**Kick-off: solar rover kit**

We need a six-wheeled toy rover, sold as a kit, that a child of eight or older builds and runs on sunlight. Our customer supplies educational toys to a large retail chain, which reviews its range every year, so the rover must work first time in a shop demonstration. Volume is 100,000 kits a year.

It runs straight ahead with no controls whenever there is light. It should look like a small explorer, with a head, two arms, a dish aerial and a flag. Head, arms and dish stay where a child sets them.

Targets:
- Power: 1.5 V and 0.15 W from the solar module in full sun.
- At least 50 mm/s on a level floor, and able to climb a ramp of 1 in 10.
- Driven wheels stay on the floor with any one axle standing 3 mm high.
- Solar panel adjustable from level to at least 40 degrees.
- Within 165 mm long, 85 mm wide and 95 mm high in any pose, to suit the shop's display tray.
- No more than 100 g.

The solar module must come out by hand. Another team is preparing salt-water and battery modules to take its place, and will copy the interface you set. A module must not go in upside down.

The child gets no wiring, no glue and no tools. No joint that the child closes may take more than 50 N. The kit must pass EN 71 and ASTM F963, and metal that the child handles loose must be unleaded.

The maker moulds and assembles plastic toys. It has no two-colour moulding and no paint line, and its assembly staff can solder and press but not adjust.

## Design

**What 0.15 W can push**

I start with the ramp, because the sun gives so little. At the limit of 100 g the rover weighs 0.98 N. A slope of 1 in 10 takes 0.1 N, and I allow as much again for drag in plain bearings. On wheels of 26 mm that is 0.2 N × 13 mm = 2.6 mNm at the axles.

Full sun brings about 1.1 W onto 32 × 35 mm, so 0.15 W asks for cells of some 13 percent. I buy a resin panel of that size with three cells in series. A 6 × 12 mm coreless motor should give 0.05 mNm at 10,000 rpm on it. That is 0.052 W at the shaft, a third of the supply, but both motor figures need a test with the real panel.

The floor speed limits the ratio from above: 50 mm/s is 37 rpm at the wheel, so at most 272 to 1. The ramp limits it from below: with 60 percent efficiency, 2.6 mNm needs at least 87 to 1. An 8-tooth motor pinion on a 30-tooth wheel, four steps of 30 to 10, and a 24-tooth side gear on 14 teeth at the wheel give 177 to 1. One step fewer gives 59, too weak; one more gives 532 and 26 mm/s, too slow. So the gearbox makes 304 to 1 and its output has 0.05 × 304 × 0.6 = 9.1 mNm at 33 rpm. The wheels turn at 56 rpm, which is 77 mm/s.

**Keeping the driven wheels down**

A rigid frame with its middle axle 3 mm high leaves a pair of wheels in the air. Six sprung axles would follow the floor, but each carries only about 0.16 N, and friction in a plastic guide could swallow that. I put the middle and rear wheels of each side on a rocking bogie and the front wheels on legs fixed to the body. The body is then the third leg of the stool.

The bogie pivots on the axis of the gearbox output. With the pivot 5 mm away, 10 degrees of rocking could move the gear centres by 0.87 mm, half the working depth of module 0.8 teeth. On the output axis the centres never change. The side gear meshes directly with teeth on the middle wheel's hub, 15.2 mm away. Two idlers of 13 teeth carry the drive to the rear wheel; a single idler would turn it backwards.

The body rocks freely on the bogies, so it must be nose-heavy. I estimate 63 g on the pivot, 5.8 mm ahead of it and 8.3 mm above. It would go over centre at 35 degrees, and the bogies stop at 10. The front wheels, 46 mm ahead, carry 63 × 5.8 / 46 = 8 g. Running forwards, the drive's reaction also presses the nose down.

**A closed core and a power cassette**

The body is two grey ABS halves split along the centreline, with side walls of 1.2 mm and a roof of 1.4 mm. A tub and lid would need side cores for every axle stub and socket. Split this way, those all pull with the tool, and only round holes in the roof and nose end are left for slides. With no second colour or paint, each colour is its own piece: white for deck, limbs and head, dark grey for wheels and solar module, and clear orange polycarbonate for canopy, side panels and eyes.

The motor lies across the body, held in its pot by six crush ribs standing on 5.8 mm. The gears are acetal. The four intermediate ones run on three bought steel pins, 1.5 × 16 mm, and are identical, so one tool makes 400,000 a year. If the motor stalls, the output reaches 21.9 mNm. The last mesh then sees 21.9 / 7.5 = 2.9 N on teeth 2 mm wide, about 10 MPa with a form factor of 0.3. A loose hexagonal steel shaft, 2.5 mm across flats, slides through the final gear and takes a side gear on each end. It is S235 and not leaded free-cutting steel, because the child handles it.

A panel on the roof would displace the head and the dish. I stand it behind the tail on a strut that belongs to a sliding cassette, so panel and power source leave in one pull. The cassette is 21 mm wide and 6.2 mm high without its keel, and goes 25.6 mm into the body. A keel underneath, 2 mm deep, is there to stop it going in upside down. It begins 2.6 mm behind the front, which keeps it 1 mm clear of the gearbox. Two nickel-plated bronze springs land on brass pads in its top, at about 0.8 N each, and a moulded finger holds it until about 6 N. Drawn back, its lid lifts the springs off the pads, so the cassette is also the switch.

The panel tilts to the rear from level to 45 degrees on a coiled pin of 2 mm. Level, the tray's middle lies 0.5 mm behind the hinge and about 5 mm above it, so even at 45 degrees its weight has a lever of only about 4 mm. An O-ring squeezed 0.25 mm brakes the joint. Two thin leads run from the panel through the tray floor and down a groove in the strut to the pads. Two more join the springs to the motor. Clips and ribs take the pull. The factory solders every lead before it stakes the contacts, so heat and handling come first.

**Joints for an eight-year-old**

Round pegs tight enough to hold would be too stiff four at a time. I use six-sided pegs with three sharp ribs that crush 0.2 mm in a seat of 2.5 mm, at an estimated 11 N each. Four take 44 N. Pegs pressed singly, for dish, flag and idler collars, are stiffer at about 35 N. A side gear takes about 30 N.

Wheels snap onto stubs of 6.4 mm. A stub that is all spring would sag, so a stiff middle carries the load and two thin hooks only keep the wheel on. All six wheels come from one ABS mould. The front pair has teeth that drive nothing, which I prefer to a second tool. The bogies snap on in the same way, and the side gear's hub then fills the space behind their hooks.

Each leg goes on 38 degrees below its place and turns up under two bayonet lugs. The shoulder cover ends its drop at 10 degrees and clicks it into the upper position. Head, dish and claws turn on slit acetal pegs or clips that are 0.2 mm tight in or on ABS. The shoulder is ABS in ABS, with a longer slit to keep its lasting stress low.

The factory builds gearbox and contacts, closes the body round them, builds the cassette and heat-stakes the eyes into the head. The child adds nose, panels, deck and canopy, then shaft, bogies, side gears, legs, shoulders, their covers, forearms and wheels, then head, dish and flag, and slides in the cassette. For service, a wheel comes off when its barbs are pinched with tweezers, and a notch under the deck's tail takes a fingernail.

**Against the brief**

- Power: not shown. The panel's rating, 1.5 V × 0.1 A = 0.15 W, leaves nothing for tolerance or hot cells, so the supplier must guarantee more.
- Shop demonstration: missed under shop lighting alone. Some 1,000 lux is a hundredth of full sun, so 1.5 mW instead of 150. The customer must be asked for a strong lamp or the battery module.
- Speed: to be tested; 77 mm/s on the assumed motor figures.
- Ramp: to be tested. The assumed motor figures give 5.3 mNm at the wheels, before losses in the outer gears, against 2.6 needed. The grip of hard ABS treads is unproven; if they slip, the wheels need soft tyres as separate pieces.
- Uneven floor: met. With the legs up, a middle axle 3 mm high tilts the bogie 4.5 degrees and the body 2.8 the other way, 7.3 of the 10 available. With the legs fully down, the body sits 4.8 degrees nose up and a front axle 3 mm high adds 3.9, so 8.7 of the 10 are used. This is why the shoulder covers end the drop at 10 degrees. At 20 the body would sit about 9.5 degrees nose up, and a raised front or rear axle would put the bogie on its stop. The price is half the range of the pose.
- Panel: 0 to 45 degrees against 40, met.
- Size: met against 165, 85 and 95 mm. Length is 148 mm with the arms level and about 151 at worst, width 73, height 82, or about 83 with the legs down and the head turned sideways.
- Mass: 77 g by estimate, met if the mouldings weigh in.
- Module: out by hand, met. Upside down, cassette and keel stand 8.2 mm high at a mouth of 6.7 mm, an overlap of 1.5 mm; a keel of 0.8 mm would leave only 0.3. The cassette then stops 2.6 mm in, well short of the springs. Whether a child can force it is to be tested. The other team copies the cassette and must limit a battery's current, as there is no fuse.
- Child's assembly: no wiring, glue or tools, met. The 50 N limit and the hold of the posed joints are to be tested. A moulding tolerance of 0.1 mm can bring the crush to 0.3 mm and four pegs to about 66 N, and a stiffer single peg to about 53 N, so the ribs and edges that crush must first be lowered.
- Unleaded metal: met by the shaft, the only metal handled loose.
- No two-colour moulding or paint: met.
- Assembly staff: nothing to adjust, but two screws and the heat staking go beyond soldering and pressing; the maker must confirm them.
- EN 71 and ASTM F963: to be tested. I would watch the flag pole and the open outer gears, whose teeth push with 21.9 / 9.6 = 2.3 N at stall. A child can fall on the pole, which is only 2.4 mm thick, so it ends in a moulded ball of 6 mm, with some six times the area. That size is my choice, and whether it is enough is part of the test against both standards. If the gears nip, they need a guard.

There is no slipping clutch, so a child who forces a wheel by hand can load the gears beyond stall. This stays open: the drive needs a clutch, or gears proven against a child's twist. The wheels also run ABS on ABS; if a running test at 56 rpm shows wear, they must change to acetal.

design.py (build123d, millimetres) builds the pieces and their assembly, and ends with product, the parts list, where each made piece names the folder of its shop programs. Its other words: bodies: what moves as one, the first standing still; joins: how the copies of a body hold; joints: a tree, each at 0 in the pose drawn; stops: copies that meet at the end of a range; couples: gears, screws, belts and cables; followers: pushed along until they touch; rolls: how it runs on the floor; cables: drawn only; order: each copy with the way it comes from, and how far; show: about six seconds of the product at work; along: threaded on before the wire is fixed; bends: pressed aside as the other moves; limbs: a latch, tab or flap that bends as part of its piece; yearly: how many are made in a year; spec: the ratings, loads, sizes and flows of such a product; drives: what moves each axis. Part 1 of 3:

FILE: design.py
"""A six-wheeled solar rover kit with its solar module fitted. The salt-water and battery modules, which take its place, are left out."""
from functools import cache
from math import acos, asin, atan2, copysign, cos, degrees, dist, pi, radians, sin, tan

from build123d import *

# x runs from nose to tail. Side pieces are drawn in (x, height), with their z pointing outboard.


def polar(centre, radius, angle):
    return (centre[0] + radius * cos(radians(angle)), centre[1] + radius * sin(radians(angle)))


def bearing(a, b):
    return degrees(atan2(b[1] - a[1], b[0] - a[0]))


# Mouldings and fits
WALL = 1.2
DRAFT = 0.7
PLAY = 0.2  # running fits, on the diameter
PIN_PLAY = 0.15  # running fits that locate a gear or a slit peg, on the diameter
BITE = 0.2  # crush edges and ribs, on the diameter: twice a moulding's tolerance
PIN_GRIP = 0.02  # gear pins, on the diameter
DRAG = 0.2  # slit pegs and clips of the joints that are set by hand, on the diameter
LEAD = 0.3  # lead-in chamfers
BARB = 0.35
SLIT, HOOK_SUNK, HOOK_TIP = 1, 0.1, 1.1  # round a stub's hooks, which lie under its bearing face
RECESS, RELIEF = 0.3, 0.22  # sunk and raised panels
SEAT_D = 2.5
PEG_D = SEAT_D + BITE
SPLIT_SEAT_D, SPLIT_SLOT, SPLIT_LAND, SPLIT_TIP, SPLIT_BARB_WIDTH = 3.4, 1.2, 1, 1.3, 1.6

# Wheels
HALF_WIDTH = 36.5
WHEEL_R, DRUM_R, DRUM_WALL = 13, 12.6, 1.2
HUB_IN, HUB_TEETH, WHEEL_BACK, HUB_OUT, DRUM_IN = 17.7, 18.4, 22, 24.6, 25.5
TREADS, TREAD_SPAN, TREAD_IN, TREAD_OUT = 6, 50, 26.1, 36.1
RIB_PAIRS, RIB_GAP, RIB_THICK, RIB_OUT = 4, 3.3, 1.4, HALF_WIDTH - 1
FRONT_AXLE, MIDDLE_AXLE, REAR_AXLE = (-37, WHEEL_R), (0, WHEEL_R), (38.5, WHEEL_R)
HUB_R, CONE_R, CONE_END_R, CUP_FLOOR, CUP_R, CUP_KNEE = 4.5, 7.3, 11, 24.2, 7.6, 27.3
RING_IN_R, RING_OUT_R, RING_OUT = 5, 6.4, 27
STUB_D, STUB_SLIT, BOSS_R, BOSS_HOLE_D, BOSS_SINK = 6.4, 19.2, 7.3, 2.2, 1
WHEEL_HOOK = (STUB_D, 2.2, 1, 4.7, HUB_OUT + PLAY)  # stub's diameter, hook's width and thickness, reach of its window, catch

# Outer gears
BACKLASH = 0.18  # of the module, for each pair
COARSE, SIDE_TEETH, WHEEL_TEETH, IDLER_TEETH = 0.8, 24, 14, 13
OUTPUT = polar(MIDDLE_AXLE, COARSE * (SIDE_TEETH + WHEEL_TEETH) / 2, 53)
REAR_IDLER = polar(REAR_AXLE, COARSE * (WHEEL_TEETH + IDLER_TEETH) / 2, 186)  # its teeth stay above the bogie's lower edge
SIDE_MESH, IDLER_MESH, IDLER_SPAN = COARSE * (SIDE_TEETH + IDLER_TEETH) / 2, COARSE * IDLER_TEETH, dist(OUTPUT, REAR_IDLER)
IDLER_SWING = degrees(acos((SIDE_MESH**2 + IDLER_SPAN**2 - IDLER_MESH**2) / (2 * SIDE_MESH * IDLER_SPAN)))
FRONT_IDLER = polar(OUTPUT, SIDE_MESH, bearing(OUTPUT, REAR_IDLER) - IDLER_SWING)
GEAR_IN, GEAR_BEVEL, GEAR_OUT, GEAR_FACE, GEAR_EYE_FLOOR = 18.2, 20.8, 21.3, 21.6, 18.1
GEAR_WEB, GEAR_HUB_IN, GEAR_HUB_D, GEAR_HUB_PLAY, GEAR_BOSS_IN = 19.9, 11.2, 5.4, 0.25, 11.5  # hub and bore have the same draft
GEAR_FACE_D, GEAR_EYE_D, DUMMY_SCREWS, DUMMY_CIRCLE_R, DUMMY_R = 15.8, 3.6, 4, 4.7, 1.7
STEM_D, COLLAR_D, COLLAR_IN, COLLAR_LENGTH = 3.2, 5, 20.3, 2
COLLAR_RECESS_D = 6.4  # the idler turns clear of the gate's stump on the collar's rim

# Gearbox; its z points to the rover's left
FINE, SHIFT, MOTOR_TEETH, PINION_TEETH, GEAR_TEETH = 0.5, 0.4, 8, 10, 30
FINE_MESH = FINE * (PINION_TEETH + GEAR_TEETH) / 2
PIN_A = polar(OUTPUT, FINE_MESH, 198)
PIN_B = polar(PIN_A, FINE_MESH, 100)
PIN_C = polar(PIN_A, FINE_MESH, 171)  # 11.6 from B: the first pinion clears the third wheel by 0.66, wherever they float
MOTOR = polar(PIN_C, FINE * (MOTOR_TEETH + GEAR_TEETH) / 2, 135)
STAGE_PINS = (PIN_C, PIN_A, PIN_B, PIN_A)
FIRST_LEVEL, LEVEL_STEP, GEAR_WIDTH, COMPOUND_LENGTH, END_PLAY = 6.2, 2.6, 2, 5, 0.15
GEAR_SINK, GEAR_GATE_R, FINAL_HUB_D, FINAL_JOURNAL_D = 0.8, 4.4, 6, 4.6
GEAR_CORING = [(3, 0), (5.7, 0), (5.5, -GEAR_SINK), (3.2, -GEAR_SINK)]
LEVELS = [FIRST_LEVEL - k * LEVEL_STEP for k in range(5)]
PIN_D, PIN_LENGTH, PIN_BOSS_D, PIN_SEAT = 1.5, 16, 3.6, -5.2  # ISO 2338, shut in between two blind holes
PIN_FEET = {PIN_C: -8, PIN_A: -10, PIN_B: -8}
HEX_AF, HEX_LENGTH, HEX_PLAY, HEX_RIB_LENGTH, HEX_PASSAGE_D = 2.5, 34, 0.1, 4, 3.5
BOX_IN, BOX_OUT, BOX_R = 8, 9.3, 9.4
BOX_CORNERS = [OUTPUT, PIN_B, (-12.6, 28.6), PIN_C, PIN_A]
BOX_SCREWS, SCREW_D, SCREW_LENGTH, SCREW_PILOT, SCREW_BOSS_D = [(-13, 35.6), (7.2, 14.7)], 2.3, 8, 1.8, 4.6
BOX_PEGS = [(-15, 21.5), (3, 32)]
BOX_WALL, BOX_TONGUES = 1.1, [(OUTPUT, -20, 40), (PIN_B, 65, 105), (PIN_C, 205, 255)]
MOTOR_CLIP, MOTOR_CLIP_WAY = (-7.5, 34.4), 210
MOTOR_D, MOTOR_LENGTH, MOTOR_BACK, MOTOR_SHAFT_D, TERMINAL_R = 6, 12, -8.7, 0.8, 1.1
POT_RIBS, POT_RIB_LENGTH, POT_RIB_LEAD = 6, 8, 1
PINION_IN, SHAFT_END, PINION_OUT, PINION_BORE_AF = 3.7, 6.4, 7.2, 0.72
GEARBOX_RATIO = GEAR_TEETH / MOTOR_TEETH * (GEAR_TEETH / PINION_TEETH) ** 4

# Chassis
NOSE_BACK, TAIL, ROOF, SIDE, ROOF_CHAMFER, SHELL = -25.5, 41, 43, 13.5, 1.5, 1.4
SIDE_IN = SIDE - WALL
CHASSIS = [(NOSE_BACK, 14), (-16, 14), (-13.5, 10.5), (9, 10.5), (17.5, 17), (37, 17), (TAIL, 23), (TAIL, ROOF - 1.5), (TAIL - 1.5, ROOF), (NOSE_BACK, ROOF)]
BELLY = [(-13.3, 13.3), (-11.5, 11), (4, 11), (4, 16), (-1, 21), (-10.5, 21)]
POSTS, POST_D = [(-22.4, 17.1), (33, 25)], 5
PANEL_PEGS = [*POSTS, (22, 29)]
DECK_PEGS, DECK_PEG_Y, DECK_SEAT = (14, 26.5), 8.2, 40.5
CANOPY_PEGS, CANOPY_PEG_Y, CANOPY_SEAT = (-21.4, -10), 8.6, 41.1
NOSE_PEGS, NOSE_PEG_Y, NOSE_SEAT = (22.5, 38), 7, -23.5
RAIL_FRONT, RAIL_IN, TOP_RAIL_IN = 19.5, 6, 8  # the module bay
BARB_ROOM = 4.6  # in the roof, under the mast and the dish post

# Side panels
PANEL_OUT = SIDE + 1.3
PANEL = [(-27.4, 40), (-14, 40.5), (4.4, 40.5), (5.4, 41.3), (39.5, 41.3), (41.2, 39), (41.5, 32), (40.6, 31), (40.6, 27), (41.4, 26), (40.6, 22.8), (36.8, 17.2),
         (17.2, 17.2), (9.4, 11.2), (4.4, 11.2), (4.4, 16.2), (-0.8, 21.4), (-10.8, 21.4), (-13.5, 14.2), (-25, 14.2), (-25, 27.6), (-27.4, 30.8)]
PANEL_CHEEK = [PANEL[0], (-16, 40.3), (-16, 37.4), (-21, 31.8), (-24.4, 28.2), PANEL[-1]]
PANEL_RAIL = [(4.2, 37.4), (40.8, 37.4), (40.8, 39), (39.3, 41.1), (5.6, 41.1), (4.2, 39.8)]
PANEL_PLATE = [(22.6, 33.8), (23.6, 31.6), (32.2, 31.6), (34.4, 36.8), (25, 36.8)]
PANEL_LINES = [[(6, 36.3), (22.4, 36.3), (21, 33.9), (22.6, 30.4), (25, 29.4)], [(39.6, 23.6), (39.6, 36.3), (35.6, 36.3), (33, 30.4), (28, 30.4), (26, 27)]]

# Nose
NOSE_FACE, NOSE_LOW, PORT, PORT_DEPTH, PORT_AF = -31.4, CHASSIS[0][1], (0, 34), 2.9, 3.6
NOSE_PLAN = [(NOSE_BACK, SIDE), (-27.4, SIDE), (-30.3, 9.7), (-30.8, 5.2), (NOSE_FACE, 4.7)]
NOSE_SIDE = [(NOSE_BACK, NOSE_LOW), (NOSE_BACK, ROOF), (NOSE_FACE + 0.4, ROOF - 0.15), (NOSE_FACE, ROOF - 0.6), (NOSE_FACE, 29), (-27, 24), (-27, NOSE_LOW)]
NOSE_END = [(10.8, NOSE_LOW), (10.8, 21), (SIDE, 25), (SIDE, ROOF - ROOF_CHAMFER), (SIDE - ROOF_CHAMFER, ROOF)]
BUMPER, BUMPER_HALF = [(-26.5, 23.8), (-28.8, 22), (-28.8, 17.4), (-26.5, 16.4)], 9.6
SKID, SKID_R, SKID_HALF = (NOSE_BACK - 0.2, 16.1), 2.3, 12
NOSE_SLOT, NOSE_SLOT_LOW, NOSE_SLOT_HIGH = [(-29.6, 10.9), (-28.9, 10.9), (-28, 12.1), (-29.6, 12.1)], 30.5, 40.5

# Canopy: a hood, with a turret and two cheeks on it
CANOPY_REAR, WING_FRONT, WING_REAR, WING_LOW = -5.4, -14, 4.2, 40.7
HOOD_PLAN, HOOD_TOP, HOOD_LEAN, HOOD_BEVEL = [(-1, 11.6), (-27, 11.6), (-31.1, 5.8)], 50, 14, 0.6
HOOD_SIDE = [(-33, 40), (-33, 46.6), (-26, 48.2), (-10, 49.3), (-6, 49.3), (-2.2, 44.2), (0, 44.2), (0, 40)]
TURRET_LOW, GROOVE_LOW, GROOVE_R = 46, 50.4, 1.7
TURRET_SIDE = [(-29.9, TURRET_LOW), (CANOPY_REAR, TURRET_LOW), (-5.8, 51.5), (-8.2, 55.7), (-13, 56.7), (-17, 56.4), (-20.6, 55.3), (-20.9, GROOVE_LOW), (-24.5, GROOVE_LOW),
               (-25, 54.2), (-26.6, 54.6), (-27.9, 53.8)]
TURRET_END = [(6, TURRET_LOW), (4.6, 55), (3, 56.8)]
CHEEK_SIDE = [(-16.4, 47.5), (-14.6, 52.4), (-7, 53), (CANOPY_REAR - 0.5, 51.4), (CANOPY_REAR, 47.5)]
CHEEK_END = [(8.6, 47.5), (7.2, 52), (6, 53.2)]
HOOD_HATCH = [(-11.2, 47.4), (-11.2, ROOF), (-6.6, ROOF), (-6.6, 46), (-8, 47.8)]
HOOD_PLATE = [(4.4, ROOF), (4.4, 44.2), (3.6, 44.8), (3.6, 46.6)]
TURRET_PANELS = [[(-19.6, 47), (-14.8, 47), (-14.8, 52.4), (-15.6, 54.7), (-19.6, 54.4)], [(-14, 52), (-9, 52), (-9.8, 54.8), (-13.8, 54.8)]]
WINDSCREEN = [(3.2, 48.2), (2.2, 52.8)]

# Legs, bogies and arms
PLATE_IN, PLATE_OUT, LEG_OUT, LEG_WIDTH = 15, 17.5, 18, 6.4
LEG_PIVOT, LEG_STUB_D, LEG_EYE_D, LEG_DROP = (-14.5, 30), 7, 11.2, 10
KEY_SPAN, KEY_HEIGHT = 24, 0.9  # the stop keys on the stubs
LEG_KEYS, LEG_LUG_SPAN, LEG_ENTRY, LEG_LEDGE, LEG_PAD_D = (-80, 100), 36, 38, 17.1, 11.4  # a bayonet: the leg goes on so far below its place and is turned up under two lugs
LEG_SWEEP, LEG_LUG = LEG_ENTRY + 2, LEG_LEDGE + PLAY / 2
# the cover's finger clicks into a notch in the leg's eye with 18 mN m, and drags on it elsewhere with 4; leg and wheel weigh 0.8
CLICK_AT, CLICK_WIDTH, CLICK_THICK, CLICK_TIP, CLICK_ROOT, CLICK_DEPTH, CLICK_GAP = 40, 2.4, 1, 16.6, 23, 0.35, 0.1
BOGIE = [(-12, 12), (-4, 9.5), (14, 7.2), (26, 5.6), (36, 5.8), (36, 25.4), (29.6, 25.4), (28.6, 17.8), (19, 17.8), (14, 31.6), (3.4, 31.6), (-4, 17.3), (-12, 16.4)]
BOGIE_PANEL, BOGIE_LOBE_R, BOGIE_BEVEL = [(15, 8.6), (26, 7), (34, 7.2), (34, 16.4), (15, 16.4)], 3, 0.4
BOGIE_STUB_D, BOGIE_HUB_D, BOGIE_HUB_OUT, BOGIE_PAD_D, BOGIE_SWING, BOGIE_KEY, BOGIE_KEY_OUT = 8.4, 11, 18.4, 13.2, 10, 0, 17
BOGIE_HOOK, BOGIE_HOOK_AT = (BOGIE_STUB_D, 3, 1.2, 5.2, BOGIE_HUB_OUT + PLAY / 2), 90
SHOULDER, ARM_Y, BALL_R, BALL_BACK = (-21, 35.5), 22.6, 5, 40
ARM_LOW, LEFT_ARM, RIGHT_ARM = -27, 13, 52  # above level
STOP_HALF, STOP_REACH, STOP_IN, STOP_OUT = 1.9, BALL_R, 15.8, 18.2  # the shoulder's lug, which lands on the leg's eye
ARM_HIGH = round(90 - bearing(SHOULDER, LEG_PIVOT) - degrees(asin((LEG_EYE_D / 2 + STOP_HALF) / dist(SHOULDER, LEG_PIVOT))))
ARM_SEAT_D, ARM_NECK_D, ARM_SLOT, ARM_SLOT_ROOT = 4.5, 5.2, 2, 17.4  # the prongs close 0.1 at 6 from their root
ARM_BOSS_D, ARM_BOSS_IN, ARM_BOSS_OUT = 7.4, 10.9, 14.8
SOCKET_IN, SOCKET_OUT, JOURNAL_D, JOURNAL_IN, JOURNAL_PLAY = -1.9, 7, 4.4, 3, 0.1
WRIST, CLAW_TIP, CLAW_HALF, CLAW_THICK = 32.6, 44.5, 5.2, 3.8
KNOB, KNOB_D, COVER_RIM, COVER_SEAT = (-2.5, 36.7), 5, 18.4, 15.6
# x, lower edge, upper edge, crown
COVER_ROWS = [(-24, 31.6, 40, 25.6), (-22, 29.8, 41.6, 28), (-19.5, 28.8, 42.5, 28.9), (-16.5, 28.3, 42.8, 28.6), (-13, 27.9, 42.5, 27.2), (-9.5, 27.5, 41.8, 25.3),
              (-6, 27, 40.9, 23.7), (-2.5, 27.5, 39.8, 22.6), (1.5, 29.5, 38.4, 21.8), (5.5, 32, 36.5, 20.4)]
COVER_MOUTH = [(-30, 28), (-21.6, 29.6), (-18.6, 30.8), (-17.5, 33.6), (-17.5, 36.6), (-19.3, 39.4), (-18, 44), (-30, 44)]
COVER_LIP = [(-26, 26), (-21, 26), (-19.6, 31), (-26, 31)]  # it blunts the feather edge under the mouth
COVER_NOTCH = [(-7.6, 25), (-4.6, 29), (-2.4, 34.4), (3.4, 34.8), (7, 36.4), (12, 36.4), (12, 25)]
COVER_LINE = [(-18.6, 40.6), (-15.4, 41), (-10.6, 38.4), (-7.2, 34.4), (-8.6, 32.2)]
# radius, distance from the shoulder
FOREARM = [(2.8, SOCKET_OUT), (3, 7.5), (3, 20), (2.6, 20.3), (2.6, 22.4), (2.3, 22.8), (1.8, 22.8), (1.8, 30.4), (1.95, 30.5), (1.95, WRIST)]
JAW = [(1.4, WRIST + 0.6), (CLAW_HALF, 35.8), (CLAW_HALF, 41.6), (2.8, CLAW_TIP), (2, CLAW_TIP - 0.5), (3.2, 41), (2.6, 37.8), (0.2, 36.8)]
JAW_POCKET = [(1.5, 35), (4.2, 36.6), (4.2, 40), (3.4, 37.2), (1.5, 36.3)]
# start, end, width, floor
FOREARM_CORING = [(8.2, 11.8, 3.6, 1), (12.8, 16, 3.6, 1), (17, 19.8, 3.6, 1), (20.8, 22, 2, 0.8), (24, 28.4, 1.3, 0.4)]

# Deck and what stands on it
DECK_FRONT, DECK_REAR, DECK_HALF, DECK_TOP, LEDGE_FRONT, LEDGE_HALF = 2.5, 37, 11, 45.9, -5.2, 8
DECK_STEP = [(4, 44.6), (15.4, 44.6), (16.6, DECK_TOP), (4, DECK_TOP)]
DECK_BOX_TOP, RIDGE_FRONT, RIDGE_REAR, RIDGE_TOP, DECK_BOX_REAR, LATCH_Y = 48, 16.6, 20.6, 49, 22, 6
MAST_X, POST_X, POST_Y, SOCKET_TOP, SOCKET_D = -2, 33, 7.7, 47.9, 5.6
DECK_CEILING = DECK_TOP - WALL
PRY_HALF, PRY_HEIGHT = 3.5, 0.9  # a notch for a fingernail under the deck's tail
SOCKETS = {(MAST_X, 0): SPLIT_SEAT_D, (POST_X, -POST_Y): SPLIT_SEAT_D, (POST_X, POST_Y): SEAT_D}  # mast, dish post and flag
HEAD_Z, HEAD_BAR_D, KNUCKLE, KNUCKLE_WIDTH, HEAD_DOWN, HEAD_BACK = 63.2, 3, 2.5, 2.7, -101, 138
CLIP_LIP, CLIP_FLARE = 1, 30  # a mouth of 2.6
HEAD_DEPTH, HEAD_FACE, EYE_Y, EYE_Z, EYE_D, EYE_RING, LENS_THICK, HEAD_BEVEL = 4.8, 2, 12.2, 74.3, 5.3, 1.3, 1.1, 0.5
HEAD_LOW, HEAD_HIGH, HEAD_TOP, HEAD_HALF, HEAD_NOTCH, BAR_ELBOW_Y, BAR_POST_Y = 66.2, 79.6, 81.3, 17.2, 70.4, -7.8, 9
HEAD = [(HEAD_HALF, HEAD_LOW), (HEAD_HALF, HEAD_HIGH), (-2.4, HEAD_HIGH), (-2.9, HEAD_TOP), (-13.4, HEAD_TOP), (-14, HEAD_HIGH), (-HEAD_HALF, HEAD_HIGH), (-HEAD_HALF, HEAD_LOW),
        (-7.2, HEAD_LOW), (-6.2, HEAD_NOTCH), (3, HEAD_NOTCH), (5.2, HEAD_LOW)]
HEAD_HOLLOW = [(15.8, 68), (15.8, 78), (9.6, 78), (9.2, 76.8), (2.6, 76.8), (2.2, 78.2), (-15.8, 78.2), (-15.8, 68), (-8.2, 68), (-7.2, 71.6), (3.8, 71.6), (5.8, 68)]
BROW = [(9.2, HEAD_HIGH), (7.8, 77.4), (3.4, 77.4), (2.8, HEAD_HIGH)]
VIEWFINDER, THIRD_EYE, THIRD_EYE_D = (3.2, 7.5, 73.5, 76.4), (-3.4, 75.7), 4
POST_COLLAR_D, TABLE_Z, TABLE_D, BRACKET_THICK = 5.2, 54.6, 11.2, 3
DISH_Z, DISH_D, DISH_BACK, DISH_DEPTH = 66.1, 16.8, 2.1, 3.3
FLAG_TOP, POLE_D, FLAG_LENGTH, FLAG_HEIGHT, FLAG_DROP, FLAG_THICK = 76, 2.4, 14.4, 10, 2.2, 1
FLAG_BALL_D = 6  # it blunts the pole's end

# Module bay and solar module
MODULE_FRONT, MODULE_REAR, MODULE_HALF, MODULE_LOW, MODULE_HIGH, MODULE_WALL = 15.4, 43, 10.5, 32.6, 38.8, 1.2
LID_Z, NECK_Z, LID_RAMP, TONGUE_X = MODULE_HIGH - MODULE_WALL, (MODULE_LOW + MODULE_HIGH) / 2, 0.9, 35.5
LID_LINES = [[(34, -MODULE_HALF), (34, -4), (36.4, -1.8), (36.4, 1.8), (34, 4), (34, MODULE_HALF)], [(36.4, 0), (TAIL, 0)]]
KEEL_FRONT, KEEL_DEPTH = 18, 2  # upside down, the keel meets the wall above the bay's mouth; its front clears the gearbox by 1
MODULE_PINS, MODULE_PIN_D = [(x, y) for x in (19, 35) for y in (-8.2, 8.2)], 2
CONTACT_Y, PAD_X, PAD_LENGTH, PAD_WIDTH, PAD_THICK, PAD_STUD_X, STUD_D = 4.2, 21.8, 8.6, 5.6, 0.25, 28.7, 1.4
PAD_TAB, PAD_TAB_WIDTH, PAD_TOP = 2.6, 2, LID_Z + PAD_THICK
STUD_HEAD_D, STUD_HEAD = 2.5, 0.4
WINDOW_FRONT, WINDOW_REAR, WINDOW_HALF = PAD_X + 0.7, PAD_X + 5.1, 2.3
HOLDER_X, HOLDER_REAR, HOLDER_LOW, HOLDER_Z, HOLDER_TOP, HOLDER_HALF, HOLDER_STUDS = 5.6, 11.2, 38.6, 40.1, 41.4, 12.1, (6.9, 9.6)
CATCH_FRONT, CATCH_REAR, CATCH_DEPTH, CATCH_FLANK, CATCH_HALF = 19.9, 22.2, 0.7, 50, 1  # the module's detent, which lets go at 6 N
CATCH_ARM_HALF, CATCH_ARM_LOW = 1.8, 38.95
SPRING_X, SPRING_WIDTH, SPRING_THICK, SPRING_BEND_R, SPRING_EYE_X, SPRING_EYE_D = 3.4, 4, 0.3, 1.2, 4.4, 0.8
SPRING_ROOT, SPRING_ARM, SPRING_TIP, SPRING_DIP, SPRING_ANGLE = HOLDER_REAR - SPRING_X, 11.1, 3.3, 4, 35
SPRING_FREE = 4.5  # the root is bent so much further than it sits, which presses the nose on the pad with 0.8 N
HINGE, STRUT_HALF, STRUT_DEPTH, STRUT_ANGLE, FOOT_HALF, PANEL_TILT = (64.5, 51.4), 1.8, 3.4, 54, 4.5, 45
HINGE_PIN_D, HINGE_PIN_LENGTH, HINGE_SEAT_D = 2, 14, 1.99  # light coiled spring pin and its hole, ISO 8751
RING_CORD, RING_SQUEEZE, RING_SEAT_D = 1, 0.25, 4.6  # the O-ring that brakes the panel's hinge
LUG_IN, LUG_OUT = STRUT_HALF + 0.15, HINGE_PIN_LENGTH / 2
TRAY_FRONT, TRAY_REAR, TRAY_HALF, TRAY_LOW, TRAY_HIGH, TRAY_FLOOR = 47.5, 82.5, 19, 54.5, 58.2, 1
TRAY_MIDDLE = (TRAY_FRONT + TRAY_REAR) / 2
TRAY_SKIRT = [(53.5, TRAY_LOW), (57, TRAY_LOW - 1.8), (72.5, TRAY_LOW - 1.8), (75.5, TRAY_LOW)]
CELL_LENGTH, CELL_WIDTH, CELL_THICK, FOAM_LENGTH, FOAM_WIDTH, FOAM_THICK, FOAM_Y = 32, 35, 1.5, 28, 6, 1, 12
LEAD_HOLE_X, TRAY_CLIP, SOLDER_X, SOLDER_PADS = 70.5, (74.5, 0.8), 79, (-0.6, 2.2)
LEAD_D, LEAD_GROOVE, LEAD_PINCH = 0.6, 1.3, 0.55

ADD, CUT, KEEP = Mode.ADD, Mode.SUBTRACT, Mode.INTERSECT
FLANK = Plane.XZ  # (x, height); its normal points to the rover's left
FRONT = Plane.YZ  # (y, height); its normal points to the tail


# ---------------------------------------------------------------- sketches and features

def outline(points, corner=0, grow=0):
    """A polygon, moved outward by grow, with rounded corners."""
    with BuildSketch() as sketch:
        Polygon(*points, align=None)
        if grow:
            offset(amount=grow, kind=Kind.INTERSECTION)
        if corner:
            fillet(sketch.vertices(), corner)
    return sketch.sketch


def oblong(x0, x1, y0, y1, corner=0):
    return outline([(x0, y0), (x1, y0), (x1, y1), (x0, y1)], corner)


def both_sides(points):
    """The half of an outline with y above 0, and its mirror image."""
    return [*points, *((x, -y) for x, y in reversed(points))]


def upright(points):
    """The half of an outline with x above 0, and its mirror image."""
    return [*points, *((-x, y) for x, y in reversed(points))]


def sector(centre, inner, outer, start, end):
    with BuildSketch() as sketch:
        with BuildLine():
            for radius in (inner, outer):
                CenterArc(centre, radius, start, end - start)
            for angle in (start, end):
                Line(polar(centre, inner, angle), polar(centre, outer, angle))
        make_face()
    return sketch.sketch


def band(points, width):
    """A strip of even width along a line."""
    ways = [bearing(a, b) for a, b in zip(points, points[1:])]
    turns = [(b - a + 180) % 360 - 180 for a, b in zip(ways[:1] + ways, ways + ways[-1:])]
    edges = [[polar(p, width / 2 / cos(radians(turn / 2)), way + turn / 2 + side) for p, way, turn in zip(points, ways[:1] + ways, turns)] for side in (90, -90)]
    return outline(edges[0] + edges[1][::-1])


def hexagon(across_flats, angle=0):
    return outline([polar((0, 0), across_flats / 2 / cos(pi / 6), angle + 60 * k) for k in range(6)])


def gear_outline(module, teeth, shift=0, addendum=1):
    """Involute teeth of 20 degrees; one tooth points along x."""
    pressure = radians(20)
    pitch = module * teeth / 2
    base, tip, root = pitch * cos(pressure), pitch + module * (addendum + shift), pitch - module * (1.25 - shift)
    foot = max(base, root)

    def flank(radius, tooth, side):
        roll = acos(min(base / radius, 1))
        half = (pi / 2 + 2 * shift * tan(pressure) - BACKLASH / 2) / teeth + tan(pressure) - pressure - tan(roll) + roll
        return polar((0, 0), radius, 360 * tooth / teeth + side * degrees(half))

    rim = []
    for k in range(teeth):
        for side in (-1, 1):
            rim.append(Edge.make_three_point_arc(*(flank(r, k, side) for r in (foot, (foot + tip) / 2, tip))))
            if root < base:
                rim.append(Edge.make_line(flank(root, k, side), flank(foot, k, side)))
        rim += [Edge.make_line(flank(tip, k, -1), flank(tip, k, 1)), Edge.make_line(flank(root, k, 1), flank(root, k + 1, -1))]
    return Face(Wire(rim))


def prism(sketch, start, end, draft=0, plane=Plane.XY):
    """The sketch drawn out from start to end along the plane's normal; with draft it narrows on the way."""
    base, way = plane.offset(start), plane.z_dir * copysign(1, end - start)
    solid = Solid.extrude(base * sketch.face(), way * abs(end - start))
    if draft:
        walls = [face for face in solid.faces() if abs(face.normal_at().dot(way)) < 0.5]
        solid = solid.draft(walls, Plane(base.origin, z_dir=way), draft)
    return solid


def block(sketch, start, end, draft=0, plane=Plane.XY, mode=ADD):
    add(prism(sketch, start, end, draft, plane), mode=mode)


def turned(profile, at=(0, 0), plane=Plane.XY, mode=ADD):
    """A profile of (radius, height) revolved about the plane's normal at that point."""
    add(plane * Pos(at) * Solid.revolve(Plane.XZ * outline(profile).face(), 360, Axis.Z), mode=mode)


def boss(at, d, start, end, draft=0, plane=Plane.XY, mode=ADD):
    turned([(0, start), (d / 2, start), (d / 2 - abs(end - start) * tan(radians(draft)), end), (0, end)], at, plane, mode)


def hole(at, d, start, end, draft=0, plane=Plane.XY):
    boss(at, d, start, end, draft, plane, CUT)


def peg(at, start, end, d=PEG_D, plane=Plane.XY, draft=0):
    """A peg with a lead-in at its end."""
    tip = d / 2 - abs(end - start) * tan(radians(draft))
    turned([(0, start), (d / 2, start), (tip, end - copysign(LEAD, end - start)), (tip - LEAD, end), (0, end)], at, plane)


def pointed_peg(section, at, start, end, d, plane):
    """A peg of that section, with a lead-in."""
    with BuildPart(mode=Mode.PRIVATE) as pin:
        block(section, start, end, plane=plane)
        turned([(0, start), (d, start), (d, end - copysign(d / 2 + LEAD, end - start)), (d / 2 - LEAD, end), (0, end)], at, plane, KEEP)
    add(pin.part)


def crush_peg(at, start, end, d=PEG_D, plane=Plane.XY):
    """A six-sided peg that goes in with 35 N. Three of its edges stand on the diameter d and are crushed by the round seat; the others pass free."""
    pointed_peg(outline([polar(at, (d - k % 2 * (BITE + 0.1)) / 2, 60 * k) for k in range(6)]), at, start, end, d, plane)


def thumb_peg(at, start, end, plane=Plane.XY):
    """A six-sided peg with three sharp ribs that goes in with 11 N, so that a child's thumb seats four at once."""
    with BuildSketch(mode=Mode.PRIVATE) as section:
        with Locations(at):
            RegularPolygon((SEAT_D - PIN_PLAY) / 2, 6, rotation=30)
            RegularPolygon(PEG_D / 2, 3)
    pointed_peg(section.sketch, at, start, end, PEG_D, plane)


def crush_rib(tip, way, height=0.3):
    """The section of a sharp rib that points that way."""
    return outline([tip, *(polar(tip, -height / cos(pi / 6), way + side) for side in (-30, 30))])


def lead_clip(at, way, start, end):
    """Two posts that pinch a pair of leads."""
    for side in (-90, 90):
        peg(polar(at, LEAD_PINCH + 0.8, way + side), start, end, 1.6)


def stud(at, root, thick, staked):
    """A stud that hangs down through a piece of that thickness: as moulded, or with its end staked to a head."""
    shank, neck = STUD_D - 0.1, root - thick
    if staked:
        boss(at, shank, root, neck)
        boss(at, STUD_HEAD_D, neck, neck - STUD_HEAD)
    else:
        boss(at, shank, root, neck - STUD_HEAD * (STUD_HEAD_D / shank) ** 2)


def split_peg(shoulder, catch, plane=Plane.XY, seat_d=SPLIT_SEAT_D, slot=SPLIT_SLOT):
    """A slit peg that hangs down from its shoulder. Its root runs free; each prong drags on a land and catches behind the socket with a barb."""
    seat, tip = seat_d / 2, catch - SPLIT_TIP
    r, land, barb = seat - PIN_PLAY / 2, seat + DRAG / 2, seat + BARB
    with BuildPart(mode=Mode.PRIVATE) as prongs:
        turned([(0, catch + SPLIT_LAND), (land, catch + SPLIT_LAND), (land, catch), (barb, catch), (barb, catch - 0.3), (r - 0.1, tip), (0, tip)])
        block(oblong(-2 * r, 2 * r, -SPLIT_BARB_WIDTH / 2, SPLIT_BARB_WIDTH / 2), tip, shoulder, mode=KEEP)
        boss((0, 0), 2 * r, shoulder, catch)
        block(oblong(-slot / 2, slot / 2, -2 * r, 2 * r), tip, shoulder, mode=CUT)
    add(plane * prongs.part)


def hook_windows(at, angle, hook, floor):
    """The two openings through which the mould forms a stub's barbs."""
    d, width, _, reach, catch = hook
    with BuildSketch(mode=Mode.PRIVATE) as sketch:
        with Locations(Location(at, angle)):
            Rectangle(2 * reach, width + PLAY)
            Circle(d / 2 - HOOK_SUNK, mode=CUT)
    return [prism(window, catch, floor, -DRAFT) for window in sketch.faces()]


def hooked_stub(at, angle, hook, floor, root, slit):
    """A stiff stub that carries the load, with two thin hooks let into its sides. They bend from slit, and their windows open at floor."""
    d, width, thick, _, catch = hook
    stem, tip = d / 2 - HOOK_SUNK, catch + HOOK_TIP
    barb = (d + PLAY) / 2 - (catch - root) * tan(radians(DRAFT)) + BARB
    with BuildPart(mode=Mode.PRIVATE) as finger:
        turned([(0, slit), (stem, slit), (stem, catch), (barb, catch), (barb, catch + 0.25), (stem - 0.05, tip), (0, tip)])
        block(oblong(stem - thick, d, -width / 2, width / 2), tip, slit, -DRAFT, mode=KEEP)
    peg(at, root, tip, d, draft=DRAFT)
    for place in (Location(at, angle), Location(at, angle + 180)):
        block(place * oblong(stem - thick - SLIT - 0.1, d / 2 + 0.1, -width / 2 - SLIT - 0.1, width / 2 + SLIT + 0.1), tip, slit, DRAFT, mode=CUT)
        add(place * finger.part)
    add(hook_windows(at, angle, hook, floor), mode=CUT)


def stub_axle(at, angle):
    """A wheel's axle, blended into its boss and cored from behind."""
    turned([(0, PLATE_OUT), (STUB_D / 2 + LEAD, PLATE_OUT), (STUB_D / 2 - 0.1, PLATE_OUT + LEAD + 0.1), (0, PLATE_OUT + LEAD + 0.1)], at)
    hooked_stub(at, angle, WHEEL_HOOK, PLATE_IN, PLATE_OUT, STUB_SLIT)
    hole(at, BOSS_HOLE_D, PLATE_IN, STUB_SLIT - 1, DRAFT)


def key_way(at, stub_d, angle, back, forth):
    """The room in a leg's or bogie's eye in which the stub's key travels."""
    return sector(at, 1, stub_d / 2 + KEY_HEIGHT + PLAY, angle - KEY_SPAN / 2 - back, angle + KEY_SPAN / 2 + forth)


def click_tooth():
    """The section of the finger's tooth, and of the notch that it lies in."""
    rim = LEG_EYE_D / 2
    return Location(LEG_PIVOT, CLICK_AT) * outline([(rim - CLICK_DEPTH, 0), (rim + CLICK_GAP, -CLICK_DEPTH - CLICK_GAP), (rim + CLICK_GAP, CLICK_DEPTH + CLICK_GAP)])


def lug_windows():
    """The two openings through which the mould forms the lugs of the leg's stub."""
    corners = [(LEG_STUB_D / 2 - 0.05, share) for share in (0, 0.5, 1)] + [(LEG_STUB_D / 2 + SLIT + 0.05, share) for share in (1, 0.5, 0)]
    under_lugs = [outline([polar(LEG_PIVOT, r, key + KEY_SPAN / 2 + share * LEG_LUG_SPAN) for r, share in corners]) for key in LEG_KEYS]
    return [prism(window, LEG_LUG, SIDE_IN, -DRAFT) for window in under_lugs]


def other_hand(part, about=Plane.XY):
    with BuildPart() as mirrored:
        add(mirror(part, about, mode=Mode.PRIVATE))
    return mirrored.part


# ---------------------------------------------------------------- running gear

@cache
def make_wheel():
    bore, inside = (STUB_D + PLAY) / 2, DRUM_R - DRUM_WALL
    narrow = bore - (HUB_OUT - PLATE_OUT) * tan(radians(DRAFT))
    lean = (HALF_WIDTH - DRUM_IN) * tan(radians(DRAFT))
    with BuildPart() as wheel:
        turned([(0, HUB_IN), (HUB_R - 0.1, HUB_IN), (HUB_R, HUB_TEETH), (HUB_R, WHEEL_BACK), (CONE_R, WHEEL_BACK), (CONE_END_R, DRUM_IN), (DRUM_R + lean, DRUM_IN),
                (DRUM_R + lean, TREAD_IN), (DRUM_R, HALF_WIDTH), (inside, HALF_WIDTH), (inside - lean, CUP_KNEE), (CUP_R, CUP_FLOOR), (RING_OUT_R + 0.1, CUP_FLOOR),
                (RING_OUT_R, RING_OUT), (RING_IN_R + 0.1, RING_OUT), (RING_IN_R, HUB_OUT), (0, HUB_OUT)])
        block(gear_outline(COARSE, WHEEL_TEETH), WHEEL_BACK, HUB_TEETH, DRAFT)
        turned([(0, HUB_IN), (bore + LEAD, HUB_IN), (bore, HUB_IN + LEAD), (narrow, HUB_OUT), (0, HUB_OUT)], mode=CUT)
        # tread blocks, each with a notch at the rim
        with BuildPart(mode=Mode.PRIVATE) as tread:
            block(sector((0, 0), DRUM_R - 0.6, WHEEL_R, -TREAD_SPAN / 2, TREAD_SPAN / 2), TREAD_IN, TREAD_OUT, DRAFT)
            block(outline(upright([(1, TREAD_OUT - 2.6), (1.6, TREAD_OUT)])), 10, WHEEL_R + 1, plane=FRONT, mode=CUT)
        with PolarLocations(0, TREADS):
            add(tread.part)
        # pairs of sloping ribs
        with BuildPart(mode=Mode.PRIVATE) as ribs:
            for y in (-RIB_GAP / 2, RIB_GAP / 2):
                block(oblong(RING_OUT_R, DRUM_R, y - RIB_THICK / 2, y + RIB_THICK / 2), CUP_FLOOR - 1, RIB_OUT, DRAFT)
            turned([(CUP_R - 0.2, CUP_FLOOR - 0.6), (inside + 0.4, CUP_KNEE - 0.3), (inside + 0.4, RIB_OUT), (inside - 0.6, RIB_OUT), (CUP_R - 0.2, CUP_FLOOR - 0.1)], mode=KEEP)
        with PolarLocations(0, RIB_PAIRS):
            add(ribs.part)
    return wheel.part


@cache
def make_leg_left():
    angle = bearing(FRONT_AXLE, LEG_PIVOT)
    foot, knee = polar(FRONT_AXLE, BOSS_R + 0.3, angle), polar(LEG_PIVOT, -LEG_EYE_D / 2 - 0.4, angle)
    with BuildPart() as leg:
        boss(FRONT_AXLE, 2 * BOSS_R, PLATE_IN, PLATE_OUT)
        chamfer(leg.edges().filter_by(GeomType.CIRCLE), LEAD)
        block(band([FRONT_AXLE, LEG_PIVOT], LEG_WIDTH), PLATE_IN, PLATE_OUT)
        block(band([foot, polar(LEG_PIVOT, -LEG_STUB_D / 2, angle)], LEG_WIDTH), PLATE_OUT, LEG_OUT)
        peg(LEG_PIVOT, PLATE_IN, LEG_OUT, LEG_EYE_D)
        block(band([foot, knee], LEG_WIDTH - 2), LEG_OUT - RECESS, LEG_OUT, mode=CUT)
        block(band([foot, knee], LEG_WIDTH - 2 * WALL), PLATE_IN, PLATE_IN + 1.4, mode=CUT)
        hole(LEG_PIVOT, LEG_STUB_D + PLAY, PLATE_IN, LEG_OUT)
        hole(LEG_PIVOT, LEG_STUB_D + 2 * (KEY_HEIGHT + PLAY), LEG_LEDGE, LEG_OUT)
        for key in LEG_KEYS:
            block(key_way(LEG_PIVOT, LEG_STUB_D, key, LEG_SWEEP, 0), PLATE_IN, LEG_LEDGE, mode=CUT)
        block(click_tooth(), PLATE_IN, LEG_OUT, mode=CUT)
        hole(FRONT_AXLE, 2 * (BOSS_R - WALL), PLATE_IN, PLATE_IN + BOSS_SINK)
        stub_axle(FRONT_AXLE, angle)
    return leg.part


def make_leg_right():
    return other_hand(make_leg_left())


@cache
def make_bogie_left():
    idlers = (FRONT_IDLER, REAR_IDLER)
    with BuildPart() as bogie:
        with BuildSketch(Plane.XY.offset(PLATE_IN)) as plate:
            Polygon(*BOGIE, align=None)
            lobe, rest = ([v for v in plate.vertices() if ((round(v.X, 1), round(v.Y, 1)) in BOGIE[5:7]) == on_lobe] for on_lobe in (True, False))
            fillet(lobe, BOGIE_LOBE_R)
            fillet(rest, 2)
            with Locations(MIDDLE_AXLE, REAR_AXLE):
                Circle(BOSS_R)
        extrude(amount=PLATE_OUT - PLATE_IN)
        chamfer(bogie.edges().group_by(Axis.Z)[-1], BOGIE_BEVEL)
        with BuildPart(mode=CUT):
            block(outline(BOGIE_PANEL), PLATE_OUT - RECESS, PLATE_OUT)
            for at, d in ((REAR_AXLE, 2 * BOSS_R), *((idler, COLLAR_D) for idler in idlers)):
                hole(at, d, PLATE_IN, PLATE_OUT)
        # hub
        boss(OUTPUT, BOGIE_HUB_D, PLATE_OUT, BOGIE_HUB_OUT, 2)
        hole(OUTPUT, BOGIE_STUB_D + PLAY, PLATE_IN, BOGIE_HUB_OUT, DRAFT)
        block(key_way(OUTPUT, BOGIE_STUB_D, BOGIE_KEY, BOGIE_SWING, BOGIE_SWING), PLATE_IN, BOGIE_KEY_OUT + PLAY, mode=CUT)
        for axle in (MIDDLE_AXLE, REAR_AXLE):
            stub_axle(axle, 0)
        for idler in idlers:
            boss(idler, STEM_D, PLATE_OUT, COLLAR_IN, DRAFT)
            crush_peg(idler, COLLAR_IN, COLLAR_IN + COLLAR_LENGTH)
            hole(idler, 1.4, PLATE_IN, PLATE_OUT, DRAFT)
    return bogie.part


def make_bogie_right():
    return other_hand(make_bogie_left())


@cache
def make_side_gear():
    tip, floor = COARSE * (SIDE_TEETH / 2 + 1), HEX_LENGTH / 2
    with BuildPart() as gear:
        block(gear_outline(COARSE, SIDE_TEETH), GEAR_IN, GEAR_OUT)
        turned([(tip - 2, GEAR_OUT), (tip + 0.1, GEAR_BEVEL), (tip + 0.1, GEAR_OUT)], mode=CUT)
        boss((0, 0), GEAR_FACE_D, GEAR_OUT, GEAR_FACE)
        hole((0, 0), 14.4, GEAR_IN, GEAR_WEB, 6)
        # the hub slides on the shaft and is driven by its flats; three ribs grip it with 30 N, and the middle wheel shuts the gear in
        peg((0, 0), GEAR_WEB, GEAR_HUB_IN, GEAR_HUB_D, draft=DRAFT)
        block(hexagon(HEX_AF + HEX_PLAY), GEAR_HUB_IN, floor, mode=CUT)
        for way in (30, 150, 270):
            block(crush_rib(polar((0, 0), (HEX_AF - BITE) / 2, way), way + 180), floor, floor - HEX_RIB_LENGTH)
        turned([(0, GEAR_HUB_IN), (1.7, GEAR_HUB_IN), (1.2, GEAR_HUB_IN + 0.5), (0, GEAR_HUB_IN + 0.5)], mode=CUT)
        hole((0, 0), GEAR_EYE_D, GEAR_FACE, GEAR_EYE_FLOOR, DRAFT)
        # imitation screw heads
        for at in (polar((0, 0), DUMMY_CIRCLE_R, 360 * k / DUMMY_SCREWS) for k in range(DUMMY_SCREWS)):
            turned([(0, GEAR_FACE), (DUMMY_R, GEAR_FACE), (DUMMY_R, GEAR_FACE - 0.5), (1.35, GEAR_FACE - 0.5), (1, GEAR_FACE - 0.1), (0, GEAR_FACE - 0.1)], at, mode=CUT)
            with Locations((*at, GEAR_FACE)):
                Box(DUMMY_R, 0.5, 0.9, mode=CUT)
                Box(0.5, DUMMY_R, 0.9, mode=CUT)
    return gear.part


@cache
def make_idler():
    with BuildPart() as idler:
        block(gear_outline(COARSE, IDLER_TEETH), HUB_TEETH, GEAR_OUT)
        boss((0, 0), COLLAR_D, HUB_IN, HUB_TEETH)
        hole((0, 0), STEM_D + PLAY, HUB_IN, GEAR_OUT)
        hole((0, 0), COLLAR_RECESS_D, GEAR_OUT, COLLAR_IN - END_PLAY, 2)
    return idler.part


@cache
def make_collar():
    with BuildPart() as collar:
        boss((0, 0), COLLAR_D, COLLAR_IN, COLLAR_IN + COLLAR_LENGTH)
        hole((0, 0), SEAT_D, COLLAR_IN, COLLAR_IN + COLLAR_LENGTH)
    return collar.part


# ---------------------------------------------------------------- gearbox

def box_outline(radius):
    with BuildSketch() as sketch:
        Polygon(*BOX_CORNERS, align=None)
        offset(amount=radius)
    return sketch.sketch


def box_pegs(side):
    for at in BOX_PEGS:
        boss(at, 4.2, side * BOX_OUT, side * (SIDE_IN - PLAY / 2), 2)
        peg(at, side * BOX_OUT, side * (SIDE - 0.1), SEAT_D)


@cache
def make_gearbox_case():
    pot_d, pot_top, pot_floor, rib_top = MOTOR_D + 2.4, 0, MOTOR_BACK - 1.1, MOTOR_BACK + POT_RIB_LENGTH
    with BuildPart() as case:
        block(box_outline(BOX_R), BOX_IN, -BOX_OUT, DRAFT)
        for at in BOX_SCREWS:
            boss(at, SCREW_BOSS_D + 0.4, BOX_IN, -BOX_OUT, DRAFT)
        with BuildPart(mode=CUT):
            block(box_outline(BOX_R - BOX_WALL), BOX_IN, -BOX_IN, DRAFT)
            for at in BOX_SCREWS:
                hole(at, SCREW_BOSS_D + 0.4, -BOX_IN, BOX_IN, DRAFT)
        for at in BOX_SCREWS:
            hole(at, SCREW_PILOT, BOX_IN, BOX_OUT - SCREW_LENGTH - 1, DRAFT)
            hole(at, 2.4, -BOX_OUT, BOX_OUT - SCREW_LENGTH - 2.2, DRAFT)
        # the motor's pot
        boss(MOTOR, pot_d, -BOX_IN, pot_top, DRAFT)
        boss(MOTOR, pot_d, -BOX_OUT, pot_floor)
        turned([(0, pot_floor), (2, pot_floor), (2, MOTOR_BACK), (MOTOR_D / 2 + 0.03, MOTOR_BACK), (MOTOR_D / 2 + 0.13, pot_top), (0, pot_top)], MOTOR, mode=CUT)
        with BuildPart():  # sharp ribs with a lead-in grip the motor; their crests give way, and the pot's wall stays elastic
            for way in (360 * k / POT_RIBS for k in range(POT_RIBS)):
                block(crush_rib(polar(MOTOR, (MOTOR_D - BITE) / 2, way), way + 180), MOTOR_BACK, rib_top)
            hole(MOTOR, MOTOR_D + 0.5, rib_top, rib_top - POT_RIB_LEAD, 20)
        boss(PIN_A, PIN_BOSS_D, -BOX_OUT, PIN_FEET[PIN_A] - 1, DRAFT)
        for at, level in ((PIN_C, LEVELS[0]), (PIN_B, LEVELS[2]), (PIN_A, LEVELS[3])):
            top = level - COMPOUND_LENGTH - END_PLAY
            boss(at, PIN_BOSS_D, top, -BOX_IN, -DRAFT)
            hole(at, PIN_D - PIN_GRIP, top, PIN_FEET[at])
            hole(at, PIN_D + 0.4, top, top - LEAD, 45)
            if top > PIN_SEAT:
                hole(at, PIN_D + 0.01, PIN_SEAT, top, -DRAFT)
        hole(OUTPUT, FINAL_JOURNAL_D + PLAY, -BOX_OUT, -BOX_IN)
        lead_clip(MOTOR_CLIP, MOTOR_CLIP_WAY, -BOX_OUT, -BOX_OUT - 2.2)
        box_pegs(-1)
    return case.part

@cache
def make_gearbox_lid():
    with BuildPart() as lid:
        block(box_outline(BOX_R), BOX_IN, BOX_OUT)
        for at in BOX_SCREWS:
            boss(at, SCREW_BOSS_D + 0.4, BOX_IN, BOX_OUT)
            hole(at, SCREW_D + 0.2, BOX_IN, BOX_OUT)
        for at, level in zip(STAGE_PINS[:3], LEVELS):
            boss(at, PIN_BOSS_D, level + END_PLAY, BOX_IN, -DRAFT)
            bore, mouth, end = PIN_D / 2 + 0.05, level + END_PLAY, PIN_FEET[at] + PIN_LENGTH + PLAY
            turned([(0, mouth), (bore + 0.5, mouth), (bore, mouth + 0.6), (bore, end), (0, end)], at, mode=CUT)
        for at, start, end in BOX_TONGUES:  # they centre the lid in the case
            block(sector(at, BOX_R - BOX_WALL - 1.2, BOX_R - BOX_WALL - 0.05, start, end), BOX_IN, BOX_IN - 1.2, 8)
        block(sector(OUTPUT, HEX_PASSAGE_D / 2 + 0.1, FINAL_HUB_D / 2 + 0.3, -50, 80), BOX_IN, LEVELS[4] + END_PLAY, DRAFT)  # it keeps the final gear on its level
        hole(OUTPUT, HEX_PASSAGE_D, BOX_IN, BOX_OUT)
        box_pegs(1)
    return lid.part


@cache
def make_compound_gear():
    with BuildPart() as gear:
        block(gear_outline(FINE, GEAR_TEETH, -SHIFT), 0, -GEAR_WIDTH)
        turned(GEAR_CORING, mode=CUT)
        block(gear_outline(FINE, PINION_TEETH, SHIFT, 0.9), -GEAR_WIDTH, -COMPOUND_LENGTH)
        hole((0, 0), PIN_D + PIN_PLAY, 0, -COMPOUND_LENGTH)
        hole((0, 0), PIN_D + PIN_PLAY + 0.5, -COMPOUND_LENGTH, LEAD - COMPOUND_LENGTH, 45)
    return gear.part


@cache
def make_final_gear():
    """Its round journal runs in the case and sets the mesh; the shaft slides through it."""
    shoulder, end = END_PLAY - BOX_IN - LEVELS[4], -BOX_OUT - LEAD - LEVELS[4]
    with BuildPart() as gear:
        block(gear_outline(FINE, GEAR_TEETH, -SHIFT), 0, -GEAR_WIDTH)
        turned(GEAR_CORING, mode=CUT)
        boss((0, 0), FINAL_HUB_D, -GEAR_WIDTH, shoulder)
        peg((0, 0), shoulder, end, FINAL_JOURNAL_D)
        block(hexagon(HEX_AF + HEX_PLAY), 0, end, mode=CUT)
        turned([(0, 0), (1.7, 0), (1.2, -0.5), (0, -0.5)], mode=CUT)
    return gear.part


@cache
def make_motor_pinion():
    with BuildPart() as pinion:
        block(gear_outline(FINE, MOTOR_TEETH, SHIFT, 0.85), PINION_IN, PINION_OUT)
        block(hexagon(PINION_BORE_AF), PINION_IN, SHAFT_END, mode=CUT)  # the shaft crushes its six flats and stops on its floor
        hole((0, 0), MOTOR_SHAFT_D + 0.4, PINION_IN, PINION_IN + LEAD, 45)
    return pinion.part


@cache
def make_hex_shaft():
    with BuildPart() as shaft:
        block(hexagon(HEX_AF), -HEX_LENGTH / 2, HEX_LENGTH / 2)
    return shaft.part


@cache
def make_motor():
    front = MOTOR_BACK + MOTOR_LENGTH
    with BuildPart() as motor:
        boss((0, 0), MOTOR_D, MOTOR_BACK, front)
        chamfer(motor.edges().filter_by(GeomType.CIRCLE), 0.2)
        hole((0, 0), MOTOR_SHAFT_D + 0.04, front, MOTOR_BACK + 1)
        hole((0, 0), 4.4, front - 1.5, MOTOR_BACK + 2)
        for y in (-TERMINAL_R, TERMINAL_R):
            boss((0, y), 0.9, MOTOR_BACK, MOTOR_BACK - 0.3)
    return motor.part


@cache
def make_motor_rotor():
    with BuildPart() as rotor:
        boss((0, 0), MOTOR_SHAFT_D, MOTOR_BACK + 1.1, SHAFT_END)
        boss((0, 0), 4.2, MOTOR_BACK + 2.1, MOTOR_BACK + MOTOR_LENGTH - 1.6)
    return rotor.part


def dowel(d, length):
    with BuildPart() as pin:
        Cylinder(d / 2, length, align=(Align.CENTER, Align.CENTER, Align.MIN))
        chamfer(pin.edges().filter_by(GeomType.CIRCLE), 0.2)
    return pin.part


def make_gear_pin():
    return dowel(PIN_D, PIN_LENGTH)


def make_hinge_pin():
    return dowel(HINGE_PIN_D, HINGE_PIN_LENGTH)


def make_friction_ring():
    with BuildPart() as ring:
        Torus((HINGE_PIN_D + RING_CORD) / 2, RING_CORD / 2)
    return ring.part


def make_screw():
    with BuildPart() as screw:
        turned([(0, -SCREW_LENGTH), (0.25, -SCREW_LENGTH), (SCREW_D / 2, 1.8 - SCREW_LENGTH), (SCREW_D / 2, 0), (2.2, 0), (2.2, 1.1), (1.45, 1.9), (0, 1.9)])
        with Locations((0, 0, 1.9)):
            Box(2.2, 0.5, 2, mode=CUT)
            Box(0.5, 2.2, 2, mode=CUT)
    return screw.part


# ---------------------------------------------------------------- body

ROOF_PLANE = Plane((0, 0, 0), x_dir=(1, 0, 0), z_dir=(0, 1, 0))  # in a side piece: (x, inboard), with its normal up
NOSE_PLANE = Plane.YZ  # in a side piece: (height, outboard), with its normal to the tail


def bay_mouth():
    return prism(oblong(TAIL - 3, TAIL + 3, MODULE_LOW - 0.25, MODULE_HIGH + 0.25), 0, MODULE_HALF + PLAY, DRAFT)


def keel_notch():
    return prism(oblong(TAIL - 3, TAIL + 3, MODULE_LOW - KEEL_DEPTH - 0.3, MODULE_LOW), 0, WALL / 2 + 0.3, DRAFT)


def mast_notch():
    return prism(oblong(MAST_X - BARB_ROOM / 2, MAST_X + BARB_ROOM / 2, ROOF - 3, ROOF + 3), 0, BARB_ROOM / 2, DRAFT)


def chassis_half(bore_floor):
    """What both halves share: an open shell with stubs outside, and posts and the module's rails inside."""
    under_roof, shoulder = ROOF - SHELL, PLATE_IN - 0.15
    with BuildPart() as half:
        block(outline(CHASSIS, 1), 0, SIDE, DRAFT)
        block(outline([(ROOF - ROOF_CHAMFER - 1, SIDE + 1), (ROOF + 1, SIDE + 1), (ROOF + 1, SIDE - ROOF_CHAMFER - 1)]), NOSE_BACK, TAIL, plane=NOSE_PLANE, mode=CUT)
        with BuildPart(mode=CUT):
            block(outline(CHASSIS, 0.5, -SHELL), 0, SIDE_IN, DRAFT)
            block(outline([(under_roof - 1.9, SIDE_IN + 1), (ROOF, SIDE_IN + 1), (ROOF, SIDE_IN - 2.3)]), NOSE_BACK, TAIL, plane=NOSE_PLANE, mode=CUT)
        add([bay_mouth(), keel_notch()], mode=CUT)
        block(outline(BELLY, 0.8), SIDE, PANEL_OUT, 10)
        block(outline(BELLY, 0.5, -1.6), SIDE_IN, SIDE, mode=CUT)
        # rails of the module bay
        block(oblong(RAIL_FRONT, TAIL - 1, MODULE_LOW - 0.1 - SHELL, MODULE_LOW - 0.1), SIDE_IN, RAIL_IN, DRAFT)
        block(oblong(MODULE_FRONT, TAIL - 1, NECK_Z - WALL / 2, NECK_Z + WALL / 2), SIDE_IN, MODULE_HALF + PLAY)
        block(oblong(MODULE_FRONT, TAIL - 1, MODULE_HIGH + 0.1, MODULE_HIGH + 0.1 + SHELL), SIDE_IN, TOP_RAIL_IN, DRAFT)
        # seats of the deck's pegs
        for x in DECK_PEGS:
            block(oblong(x - 2.6, x + 2.6, DECK_SEAT - 1, ROOF - 1.1), SIDE_IN, DECK_PEG_Y - 1.7, DRAFT)
        # pocket for the contact holder
        block(oblong(HOLDER_X - WALL, HOLDER_REAR + WALL, HOLDER_LOW - WALL, ROOF - 1.1), SIDE_IN, BOX_OUT + 0.3)
        block(oblong(HOLDER_X - 0.1, HOLDER_REAR + 0.1, HOLDER_LOW - 0.1, HOLDER_TOP + 0.1), HOLDER_HALF + 0.1, BOX_OUT, mode=CUT)
        # posts that join the halves
        block(oblong(NOSE_BACK + 1, POSTS[0][0], 15, POSTS[0][1]), SIDE_IN, 0, DRAFT)
        for at in POSTS:
            boss(at, POST_D, 0, SIDE_IN, -DRAFT)
            hole(at, SEAT_D - 0.1, SIDE - 2.8, bore_floor, DRAFT)
        for at in PANEL_PEGS:
            hole(at, SEAT_D, SIDE, SIDE - 2.8)
        for at in BOX_PEGS:
            hole(at, SEAT_D + PIN_PLAY, SIDE_IN, SIDE)
        # the bogie clicks onto its stub; the side gear's hub, running inside, then keeps the hooks from giving way
        boss(OUTPUT, BOGIE_PAD_D, SIDE, shoulder, 2)
        boss(OUTPUT, GEAR_HUB_D + 2.2, SIDE_IN, GEAR_BOSS_IN)
        hooked_stub(OUTPUT, BOGIE_HOOK_AT, BOGIE_HOOK, SIDE_IN, shoulder, SIDE)
        block(sector(OUTPUT, 3, BOGIE_STUB_D / 2 + KEY_HEIGHT, BOGIE_KEY - KEY_SPAN / 2, BOGIE_KEY + KEY_SPAN / 2), shoulder, BOGIE_KEY_OUT)
        hole(OUTPUT, GEAR_HUB_D + GEAR_HUB_PLAY, GEAR_WEB, GEAR_BOSS_IN, DRAFT)
        # the leg's stub has two stop keys, each with a lug
        boss(LEG_PIVOT, LEG_PAD_D, SIDE, shoulder, 2)
        peg(LEG_PIVOT, shoulder, LEG_OUT + PLAY, LEG_STUB_D, draft=DRAFT)
        for key, window in zip(LEG_KEYS, lug_windows()):
            block(sector(LEG_PIVOT, 2.5, LEG_STUB_D / 2 + KEY_HEIGHT, key - KEY_SPAN / 2, key + KEY_SPAN / 2 + LEG_LUG_SPAN), shoulder, LEG_OUT + PLAY)
            add(window, mode=CUT)
        peg(KNOB, SIDE, COVER_RIM, KNOB_D, draft=DRAFT)
        for at, core in ((LEG_PIVOT, 4.6), (KNOB, 2.9)):
            hole(at, core, SIDE_IN, COVER_SEAT, 1.5)
            hole(at, SEAT_D, COVER_SEAT, COVER_RIM)
        # the arm's socket guides the neck at its mouth and squeezes the slit end, whose barbs catch behind it
        boss(SHOULDER, ARM_BOSS_D, SIDE, ARM_BOSS_OUT, 2)
        boss(SHOULDER, ARM_SEAT_D + 2 * WALL, SIDE_IN, ARM_BOSS_IN)
        mouth, throat = (ARM_NECK_D + PLAY) / 2, ARM_SEAT_D / 2
        turned([(0, ARM_BOSS_IN), (throat, ARM_BOSS_IN), (throat, SIDE_IN), (mouth, SIDE_IN), (mouth, ARM_BOSS_OUT), (0, ARM_BOSS_OUT)], SHOULDER, mode=CUT)
        add(mast_notch(), mode=CUT)
        hole((POST_X, -POST_Y), BARB_ROOM, under_roof - 0.3, ROOF, plane=ROOF_PLANE)
        for x in DECK_PEGS:
            hole((x, -DECK_PEG_Y), SEAT_D, DECK_SEAT, ROOF, plane=ROOF_PLANE)
        for x in CANOPY_PEGS:
            hole((x, -CANOPY_PEG_Y), SEAT_D, CANOPY_SEAT, ROOF, plane=ROOF_PLANE)
        for z in NOSE_PEGS:
            hole((z, NOSE_PEG_Y), SEAT_D, NOSE_BACK, NOSE_SEAT, plane=NOSE_PLANE)
    return half.part
